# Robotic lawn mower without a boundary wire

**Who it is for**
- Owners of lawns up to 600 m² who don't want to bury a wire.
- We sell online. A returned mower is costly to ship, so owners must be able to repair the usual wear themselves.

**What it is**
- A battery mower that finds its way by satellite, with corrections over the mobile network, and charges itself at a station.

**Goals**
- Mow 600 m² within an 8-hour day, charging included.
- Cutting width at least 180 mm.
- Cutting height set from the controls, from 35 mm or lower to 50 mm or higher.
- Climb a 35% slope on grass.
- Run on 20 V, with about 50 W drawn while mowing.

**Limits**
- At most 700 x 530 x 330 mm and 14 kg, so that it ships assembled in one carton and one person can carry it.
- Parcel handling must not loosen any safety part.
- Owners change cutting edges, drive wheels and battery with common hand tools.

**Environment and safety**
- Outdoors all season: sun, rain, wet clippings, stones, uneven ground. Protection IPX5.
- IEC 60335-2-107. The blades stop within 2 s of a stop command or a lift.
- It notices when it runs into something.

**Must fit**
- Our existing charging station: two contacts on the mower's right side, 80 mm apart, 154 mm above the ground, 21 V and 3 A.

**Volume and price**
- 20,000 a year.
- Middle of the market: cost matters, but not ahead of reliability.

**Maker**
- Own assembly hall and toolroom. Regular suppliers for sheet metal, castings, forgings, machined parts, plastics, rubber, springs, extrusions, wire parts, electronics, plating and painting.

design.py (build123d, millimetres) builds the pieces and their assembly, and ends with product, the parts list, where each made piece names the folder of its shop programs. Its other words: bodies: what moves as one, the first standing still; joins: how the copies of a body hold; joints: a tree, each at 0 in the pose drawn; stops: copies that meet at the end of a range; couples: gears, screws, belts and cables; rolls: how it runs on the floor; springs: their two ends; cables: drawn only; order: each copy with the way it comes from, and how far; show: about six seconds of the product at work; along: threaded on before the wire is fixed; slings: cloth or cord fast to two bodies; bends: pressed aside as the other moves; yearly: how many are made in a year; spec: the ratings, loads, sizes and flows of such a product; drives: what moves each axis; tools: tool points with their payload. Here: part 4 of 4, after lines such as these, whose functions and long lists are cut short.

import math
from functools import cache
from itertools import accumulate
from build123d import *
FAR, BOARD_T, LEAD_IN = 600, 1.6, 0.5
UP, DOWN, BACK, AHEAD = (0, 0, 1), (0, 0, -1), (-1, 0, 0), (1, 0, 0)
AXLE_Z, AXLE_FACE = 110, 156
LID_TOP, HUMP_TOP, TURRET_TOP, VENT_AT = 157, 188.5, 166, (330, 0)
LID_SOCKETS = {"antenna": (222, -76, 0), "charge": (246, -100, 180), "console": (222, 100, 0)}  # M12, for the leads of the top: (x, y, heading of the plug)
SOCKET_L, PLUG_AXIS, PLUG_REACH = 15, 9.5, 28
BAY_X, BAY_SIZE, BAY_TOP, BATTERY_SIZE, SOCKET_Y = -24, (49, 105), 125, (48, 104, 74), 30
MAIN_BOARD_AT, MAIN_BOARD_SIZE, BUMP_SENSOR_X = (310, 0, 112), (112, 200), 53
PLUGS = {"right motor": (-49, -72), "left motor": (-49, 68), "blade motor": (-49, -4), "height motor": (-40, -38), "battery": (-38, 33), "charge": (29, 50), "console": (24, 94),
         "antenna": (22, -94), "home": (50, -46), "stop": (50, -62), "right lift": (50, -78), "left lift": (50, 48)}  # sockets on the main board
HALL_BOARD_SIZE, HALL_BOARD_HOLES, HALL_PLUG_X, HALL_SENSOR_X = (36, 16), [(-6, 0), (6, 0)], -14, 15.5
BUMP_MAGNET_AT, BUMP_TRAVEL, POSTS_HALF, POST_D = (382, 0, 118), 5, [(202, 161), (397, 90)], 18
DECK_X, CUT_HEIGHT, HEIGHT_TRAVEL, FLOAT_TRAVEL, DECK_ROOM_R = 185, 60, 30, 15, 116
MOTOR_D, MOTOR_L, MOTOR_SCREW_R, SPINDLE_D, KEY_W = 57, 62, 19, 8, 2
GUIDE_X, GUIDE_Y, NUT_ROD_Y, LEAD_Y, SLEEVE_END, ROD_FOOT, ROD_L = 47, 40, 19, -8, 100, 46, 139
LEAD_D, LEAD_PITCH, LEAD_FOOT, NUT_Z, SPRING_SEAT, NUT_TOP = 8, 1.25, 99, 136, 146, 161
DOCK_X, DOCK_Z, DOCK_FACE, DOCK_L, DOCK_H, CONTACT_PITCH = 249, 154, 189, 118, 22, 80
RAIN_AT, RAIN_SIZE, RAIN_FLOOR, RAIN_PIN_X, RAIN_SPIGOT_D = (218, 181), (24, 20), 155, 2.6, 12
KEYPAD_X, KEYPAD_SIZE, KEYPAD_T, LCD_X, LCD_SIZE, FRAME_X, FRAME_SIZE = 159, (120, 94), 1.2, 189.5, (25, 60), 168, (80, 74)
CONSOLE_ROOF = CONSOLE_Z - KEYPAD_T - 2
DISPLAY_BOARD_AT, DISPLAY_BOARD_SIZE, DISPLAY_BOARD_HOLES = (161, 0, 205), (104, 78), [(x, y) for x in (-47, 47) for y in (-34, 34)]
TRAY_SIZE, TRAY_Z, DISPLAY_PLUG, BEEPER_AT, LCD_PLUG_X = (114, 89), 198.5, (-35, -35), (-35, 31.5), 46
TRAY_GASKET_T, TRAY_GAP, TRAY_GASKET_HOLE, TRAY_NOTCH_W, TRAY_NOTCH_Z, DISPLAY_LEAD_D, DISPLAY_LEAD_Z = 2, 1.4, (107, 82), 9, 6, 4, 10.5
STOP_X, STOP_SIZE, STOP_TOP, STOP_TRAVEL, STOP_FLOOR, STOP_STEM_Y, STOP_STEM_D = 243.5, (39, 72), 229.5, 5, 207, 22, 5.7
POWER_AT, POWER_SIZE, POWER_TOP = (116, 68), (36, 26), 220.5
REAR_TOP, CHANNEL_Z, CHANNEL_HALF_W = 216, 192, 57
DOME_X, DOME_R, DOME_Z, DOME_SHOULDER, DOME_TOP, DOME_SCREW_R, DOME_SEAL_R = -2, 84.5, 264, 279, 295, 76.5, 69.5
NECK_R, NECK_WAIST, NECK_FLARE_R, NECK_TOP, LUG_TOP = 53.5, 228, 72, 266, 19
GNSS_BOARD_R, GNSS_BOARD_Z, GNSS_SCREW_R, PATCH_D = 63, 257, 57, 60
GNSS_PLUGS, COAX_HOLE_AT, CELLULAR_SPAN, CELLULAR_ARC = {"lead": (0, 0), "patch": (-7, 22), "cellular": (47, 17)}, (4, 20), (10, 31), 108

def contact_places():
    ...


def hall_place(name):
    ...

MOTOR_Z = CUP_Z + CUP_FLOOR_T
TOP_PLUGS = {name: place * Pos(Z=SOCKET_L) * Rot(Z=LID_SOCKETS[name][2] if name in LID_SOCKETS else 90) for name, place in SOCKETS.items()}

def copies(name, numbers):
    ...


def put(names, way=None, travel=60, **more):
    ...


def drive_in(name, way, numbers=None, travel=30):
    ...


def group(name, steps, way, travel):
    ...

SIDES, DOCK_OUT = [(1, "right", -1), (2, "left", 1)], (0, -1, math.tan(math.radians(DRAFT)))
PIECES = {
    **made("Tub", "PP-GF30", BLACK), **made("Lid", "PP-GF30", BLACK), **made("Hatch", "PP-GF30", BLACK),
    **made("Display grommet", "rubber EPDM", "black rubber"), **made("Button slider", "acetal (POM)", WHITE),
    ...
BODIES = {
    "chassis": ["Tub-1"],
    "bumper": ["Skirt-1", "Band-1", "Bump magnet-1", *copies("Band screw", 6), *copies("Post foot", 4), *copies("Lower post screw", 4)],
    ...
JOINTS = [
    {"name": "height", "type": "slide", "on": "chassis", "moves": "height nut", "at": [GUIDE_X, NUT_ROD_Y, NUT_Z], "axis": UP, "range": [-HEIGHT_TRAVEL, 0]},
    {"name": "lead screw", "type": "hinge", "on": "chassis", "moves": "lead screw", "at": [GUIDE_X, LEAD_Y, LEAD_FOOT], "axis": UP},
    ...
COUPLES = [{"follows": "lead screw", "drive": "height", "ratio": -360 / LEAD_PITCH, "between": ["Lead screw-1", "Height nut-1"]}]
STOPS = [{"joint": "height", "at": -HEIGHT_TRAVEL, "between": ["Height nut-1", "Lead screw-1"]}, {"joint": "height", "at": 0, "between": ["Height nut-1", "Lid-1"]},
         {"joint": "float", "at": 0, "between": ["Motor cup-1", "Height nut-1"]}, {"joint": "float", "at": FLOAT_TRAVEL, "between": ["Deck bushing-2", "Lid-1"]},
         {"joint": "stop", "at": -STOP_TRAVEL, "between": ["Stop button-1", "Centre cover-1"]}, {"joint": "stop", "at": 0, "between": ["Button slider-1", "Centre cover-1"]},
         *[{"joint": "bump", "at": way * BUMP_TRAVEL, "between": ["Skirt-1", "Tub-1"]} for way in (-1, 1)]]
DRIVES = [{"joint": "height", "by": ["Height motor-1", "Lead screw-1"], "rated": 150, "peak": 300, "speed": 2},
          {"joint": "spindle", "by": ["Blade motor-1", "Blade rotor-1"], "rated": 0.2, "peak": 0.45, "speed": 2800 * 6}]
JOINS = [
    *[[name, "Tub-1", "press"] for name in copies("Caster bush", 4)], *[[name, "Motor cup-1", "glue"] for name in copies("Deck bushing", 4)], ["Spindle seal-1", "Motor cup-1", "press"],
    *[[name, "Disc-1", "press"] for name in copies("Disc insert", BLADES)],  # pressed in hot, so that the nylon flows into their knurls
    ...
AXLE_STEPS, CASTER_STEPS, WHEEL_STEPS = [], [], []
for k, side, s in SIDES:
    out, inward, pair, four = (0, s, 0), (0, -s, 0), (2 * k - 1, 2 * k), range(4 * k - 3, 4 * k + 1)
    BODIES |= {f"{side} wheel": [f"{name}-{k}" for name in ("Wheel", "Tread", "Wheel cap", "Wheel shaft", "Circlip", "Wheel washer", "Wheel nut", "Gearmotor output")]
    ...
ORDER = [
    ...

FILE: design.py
    put("Upper handle-1", UP, 60), put("Lower handle-1", DOWN, 100), drive_in("Handle screw", DOWN), drive_in("Grip screw", DOWN), put("Rear guard-1", BACK), drive_in("Guard screw", BACK),
    *group("skirt", [put("Skirt-1"), put("Bump magnet-1", UP, 20), put("Band-1", DOWN), drive_in("Band screw", DOWN, travel=70)], DOWN, 140), drive_in("Lower post screw", DOWN), *WHEEL_STEPS,
]


def cable(d, corners, colour="black"):
    """Straight runs between the corners, with a bend of 3.6 d at each."""
    spots = [Vector(c) for c in corners]
    ways = [(b - a).normalized() for a, b in zip(spots, spots[1:])]
    through = [(spots[0], ways[0])]
    for spot, u, v in zip(spots[1:], ways, ways[1:]):
        reach = 3.6 * d * math.tan(math.radians(u.get_angle(v)) / 2)
        through += [(spot - u * reach, u), (spot + v * reach, v)]
    return {"d": d, "finish": f"{colour} rubber", "through": [["chassis", list(p), list(way)] for p, way in [*through, (spots[-1], ways[-1])]]}


def into(plug, z):
    """The last two corners of a cable: over its socket on the main board, and in it."""
    x, y = MAIN_BOARD_AT[0] + PLUGS[plug][0], PLUGS[plug][1]
    return [(x, y, z), (x, y, MAIN_BOARD_AT[2] + 6)]


def level(z, *spots):
    return [(x, y, z) for x, y in spots]


def lid_lead(name, *loop):
    """From a socket in the lid, through a service loop, to the main board."""
    x, y, _ = LID_SOCKETS[name]
    return cable(4.5, [(x, y, LID_TOP - 5), *level(135, (x, y), *loop), *into(name, 135)])


def hall_lead(name, run, corners, z):
    """From a Hall board's plug, straight out for a run, to the main board."""
    return cable(2.4, [*[tuple((hall_place(name) * Pos(HALL_PLUG_X - out, 0, BOARD_T + 2.2)).position) for out in (2, run)], *corners, *into(name, z)])


def plug_lead(name, run):
    """The first two corners of an angled plug's lead."""
    return [tuple((TOP_PLUGS[name] * Pos(PLUG_REACH + out, 0, PLUG_AXIS)).position) for out in (-1, run)]


def under_receiver(x, y, drop):
    return DOME_X + x, -y, GNSS_BOARD_Z - drop


# Electrics
# Rails: VBAT 18 V (21 V full), from the battery through a 15 A fuse on the main board, 2.8 A mowing and 14 A peak; VMOT, from VBAT through the stop's power switch;
#   CHARGE 21 V 3 A, from the station's charger on the two contacts, through a fuse, a switch of the processor's, a shunt and a diode; 5 V 2 A, from the main board's step-down
#   converter, which the power key or the station starts; 3.3 V 0.3 A, from a regulator on each board that has a processor or a display.
# Wheel and blade motors: three half bridges and a shunt each, limited to 2.9 A and 8 A; 8 cores carry the phases, the Hall sensors and their 5 V. The blade motor's lead has
#   a loop for the deck's travel. Height motor: an H-bridge, limited to 0.3 A; 6 cores with its encoder. It finds its zero at the home sensor, and never runs into its stops.
# Hall boards (stop, two lifts, home): 4 cores each. A switch is low only while it sees its magnet at rest, so a lost magnet or an open core reads as a stop or a lift.
# Stop button: each of its two channels clears a latch. Either latch, past the processor, pulls the inputs of every bridge low, so that wheels and blade brake on their
#   shorted windings; the second also cuts VMOT. A key on the keypad sets them again.
# Lift: when both casters hang for 0.3 s, gates brake the blade; one caster in a hollow does nothing. A lift by the handle is told by the inertial sensor and the wheels' current.
# Bump: a three-axis Hall sensor at the main board's front edge reads the skirt's magnet through the tub's wall, and tells a push from a bounce.
# The top's leads end in three sealed plugs on the lid. Antenna unit: 5 V, two serial lines and the modem's key and reset on 8 cores. Charge: 2 cores.
#   Console: 8 cores, which part at a moulded joint for the display (5 V and a serial line; the LCD on its ribbon), the power key and the rain pins.
# Battery: 6 cores with its thermistor, from its socket. Each cable is drawn as one sheath, without its plugs on the boards
LEAD_JOINT = (120, 100, 170)
CABLES = [
    *[cable(5, [(14.6, s * 88, AXLE_Z + 14.6), *level(143, (33, s * 88), (232, s * 88)), *into(f"{side} motor", 143)]) for _, side, s in SIDES],
    cable(6, [(BAY_X, SOCKET_Y, BAY_TOP - 1), *level(146, (BAY_X, SOCKET_Y), (20, 64), (222, 64)), *into("battery", 146)], "red"),
    cable(3, [(GUIDE_X - 6.1, LEAD_Y - 10.5, 52), (18, -59, 52), *level(138, (18, -59), (228, -59)), *into("height motor", 138)]),
    {"d": 5, "finish": "black rubber", "through": [["deck", [DECK_X + 8, 16, MOTOR_Z + MOTOR_L - 4], UP], ["deck", [DECK_X + 25, 25, 163], (0.9, 0.44, 0)],
                                                   ["chassis", [282, 32, 141], AHEAD], ["chassis", [300, 14, 140], (0, -1, 0)], ["chassis", [282, -4, 140], BACK],
                                                   ["chassis", into("blade motor", 0)[1], DOWN]]},
    lid_lead("antenna", (165, -76), (165, -109), (300, -109)), lid_lead("charge", (310, -85), (310, 10)), lid_lead("console", (165, 100), (165, 67), (232, 67), (262, 94)),
    hall_lead("right lift", 14, level(144, (285, -65), (285, -35), (335, -35)), 144), hall_lead("left lift", 14, level(144, (285, 65), (285, 35), (335, 35)), 144),
    hall_lead("stop", 13, [(DECK_X, -47, 174), (245, -47, 174), *level(145, (245, -47), (300, -15), (340, -15))], 145),
    hall_lead("home", 14, level(141, (-36, -66), (236, -66), (280, -52)), 141),
    cable(5, [*plug_lead("antenna", 25), *level(168, (275, -122), (110, -122), (50, -65)), *plug_lead("neck", 37)[::-1]]),
    cable(4.5, [(DOME_X, 0, CHANNEL_Z + 10), under_receiver(*GNSS_PLUGS["lead"], 4)]),
    cable(1.1, [under_receiver(*spot, drop) for spot, drop in ((COAX_HOLE_AT, -2), (COAX_HOLE_AT, 9), (GNSS_PLUGS["patch"], 9), (GNSS_PLUGS["patch"], 2))]),
    cable(1.1, [(DOME_X + NECK_R - 3.2, 0, 212), (DOME_X + 40, 0, 212), *[under_receiver(*GNSS_PLUGS["cellular"], drop) for drop in (14, 2)]]),
    *[cable(2.2, [*plug_lead("charge", 50), (168, -135 + dy, 176), (x + bend, -135 + dy, 176), (x, -170, DOCK_Z), (x, 11 - DOCK_FACE, DOCK_Z)], colour)
      for x, dy, bend, colour in zip(contact_places(), (-1.5, 1.5), (0, -14), ("red", "black"))],
    cable(5, [*plug_lead("console", 25), *level(170, (275, 138), (120, 138)), LEAD_JOINT]),
    cable(DISPLAY_LEAD_D, [*level(TRAY_Z + DISPLAY_LEAD_Z, *[(DISPLAY_BOARD_AT[0] + DISPLAY_PLUG[0], y) for y in (DISPLAY_PLUG[1] - 2, -65)]), (88, -65, 194), (88, 64, 194),
                           (120, 66, 170), LEAD_JOINT]),
    cable(2.4, [(*POWER_AT, REAR_TOP - 12), (*POWER_AT, 176), LEAD_JOINT]),
    cable(2.4, [(*RAIN_AT, RAIN_FLOOR - 4.5), (*RAIN_AT, 139), (256, 168, 139), *level(164, (256, 168), (256, 122), (150, 122)), LEAD_JOINT]),
    cable(0.3, [(LCD_X + 13, 0, CONSOLE_ROOF - 2), (LCD_X + 13, 0, 212.5), (164, 0, 212.5), (164, 0, 207.6), (DISPLAY_BOARD_AT[0] + LCD_PLUG_X - 3, 0, 207.6)], "#c88a2c"),  # folded
]

product = {
    "name": "RTK robotic lawn mower",
    "yearly": 20000,
    "pieces": PIECES,
    "bodies": BODIES,
    "joins": JOINS,
    "joints": JOINTS,
    "couples": COUPLES,
    "stops": STOPS,
    "drives": DRIVES,
    "springs": [{"copy": "Float spring-1", "from": ["height nut", [GUIDE_X, LEAD_Y, SPRING_SEAT]], "to": ["deck", [GUIDE_X, LEAD_Y, NUT_TOP]]},
                {"copy": "Button spring-1", "from": ["chassis", [STOP_X, 0, STOP_FLOOR]], "to": ["stop button", [STOP_X, 0, STOP_TOP - 2]]}],
    "slings": [["Bellows-1", "chassis", "deck"]],  # rubber that folds with the deck, and never ends its travel
    "bends": [[f"Rubber post-{k}", f"Post foot-{k}"] for k in range(1, 5)],
    "rolls": {"along": AHEAD, "wheels": [[f"{side} wheel", f"Tread-{k}"] for k, side, _ in SIDES]
              + [[f"{side} caster wheel", *copies("Caster half", (2 * k - 1, 2 * k))] for k, side, _ in SIDES]},
    "tools": [{"on": "Disc-1", "at": [DECK_X, 0, CUT_HEIGHT], "payload_kg": 0}],
    "cables": CABLES,
    "order": ORDER,
    "show": [{"move": {"height": -HEIGHT_TRAVEL, "spindle": -720}, "seconds": 1.5}, {"move": {"roll": 600, "spindle": -2520}, "seconds": 2.5, "steady": True},
             {"move": {"roll": 800, "spindle": -3240, "float": FLOAT_TRAVEL}, "seconds": 0.8, "steady": True}, {"move": {"roll": 805, "bump": -BUMP_TRAVEL}, "seconds": 0.2},
             {"move": {"bump": 0, "float": 0, "height": 0, "right caster.turn": 60, "left caster.turn": 60, "stop": -STOP_TRAVEL}, "seconds": 1.2}],
    "spec": {"size": [647, 470, 290], "grams": 12000, "volts": 20, "watts": 50, "ip": 45},  # the rating is IPX5, which says nothing of dust
}
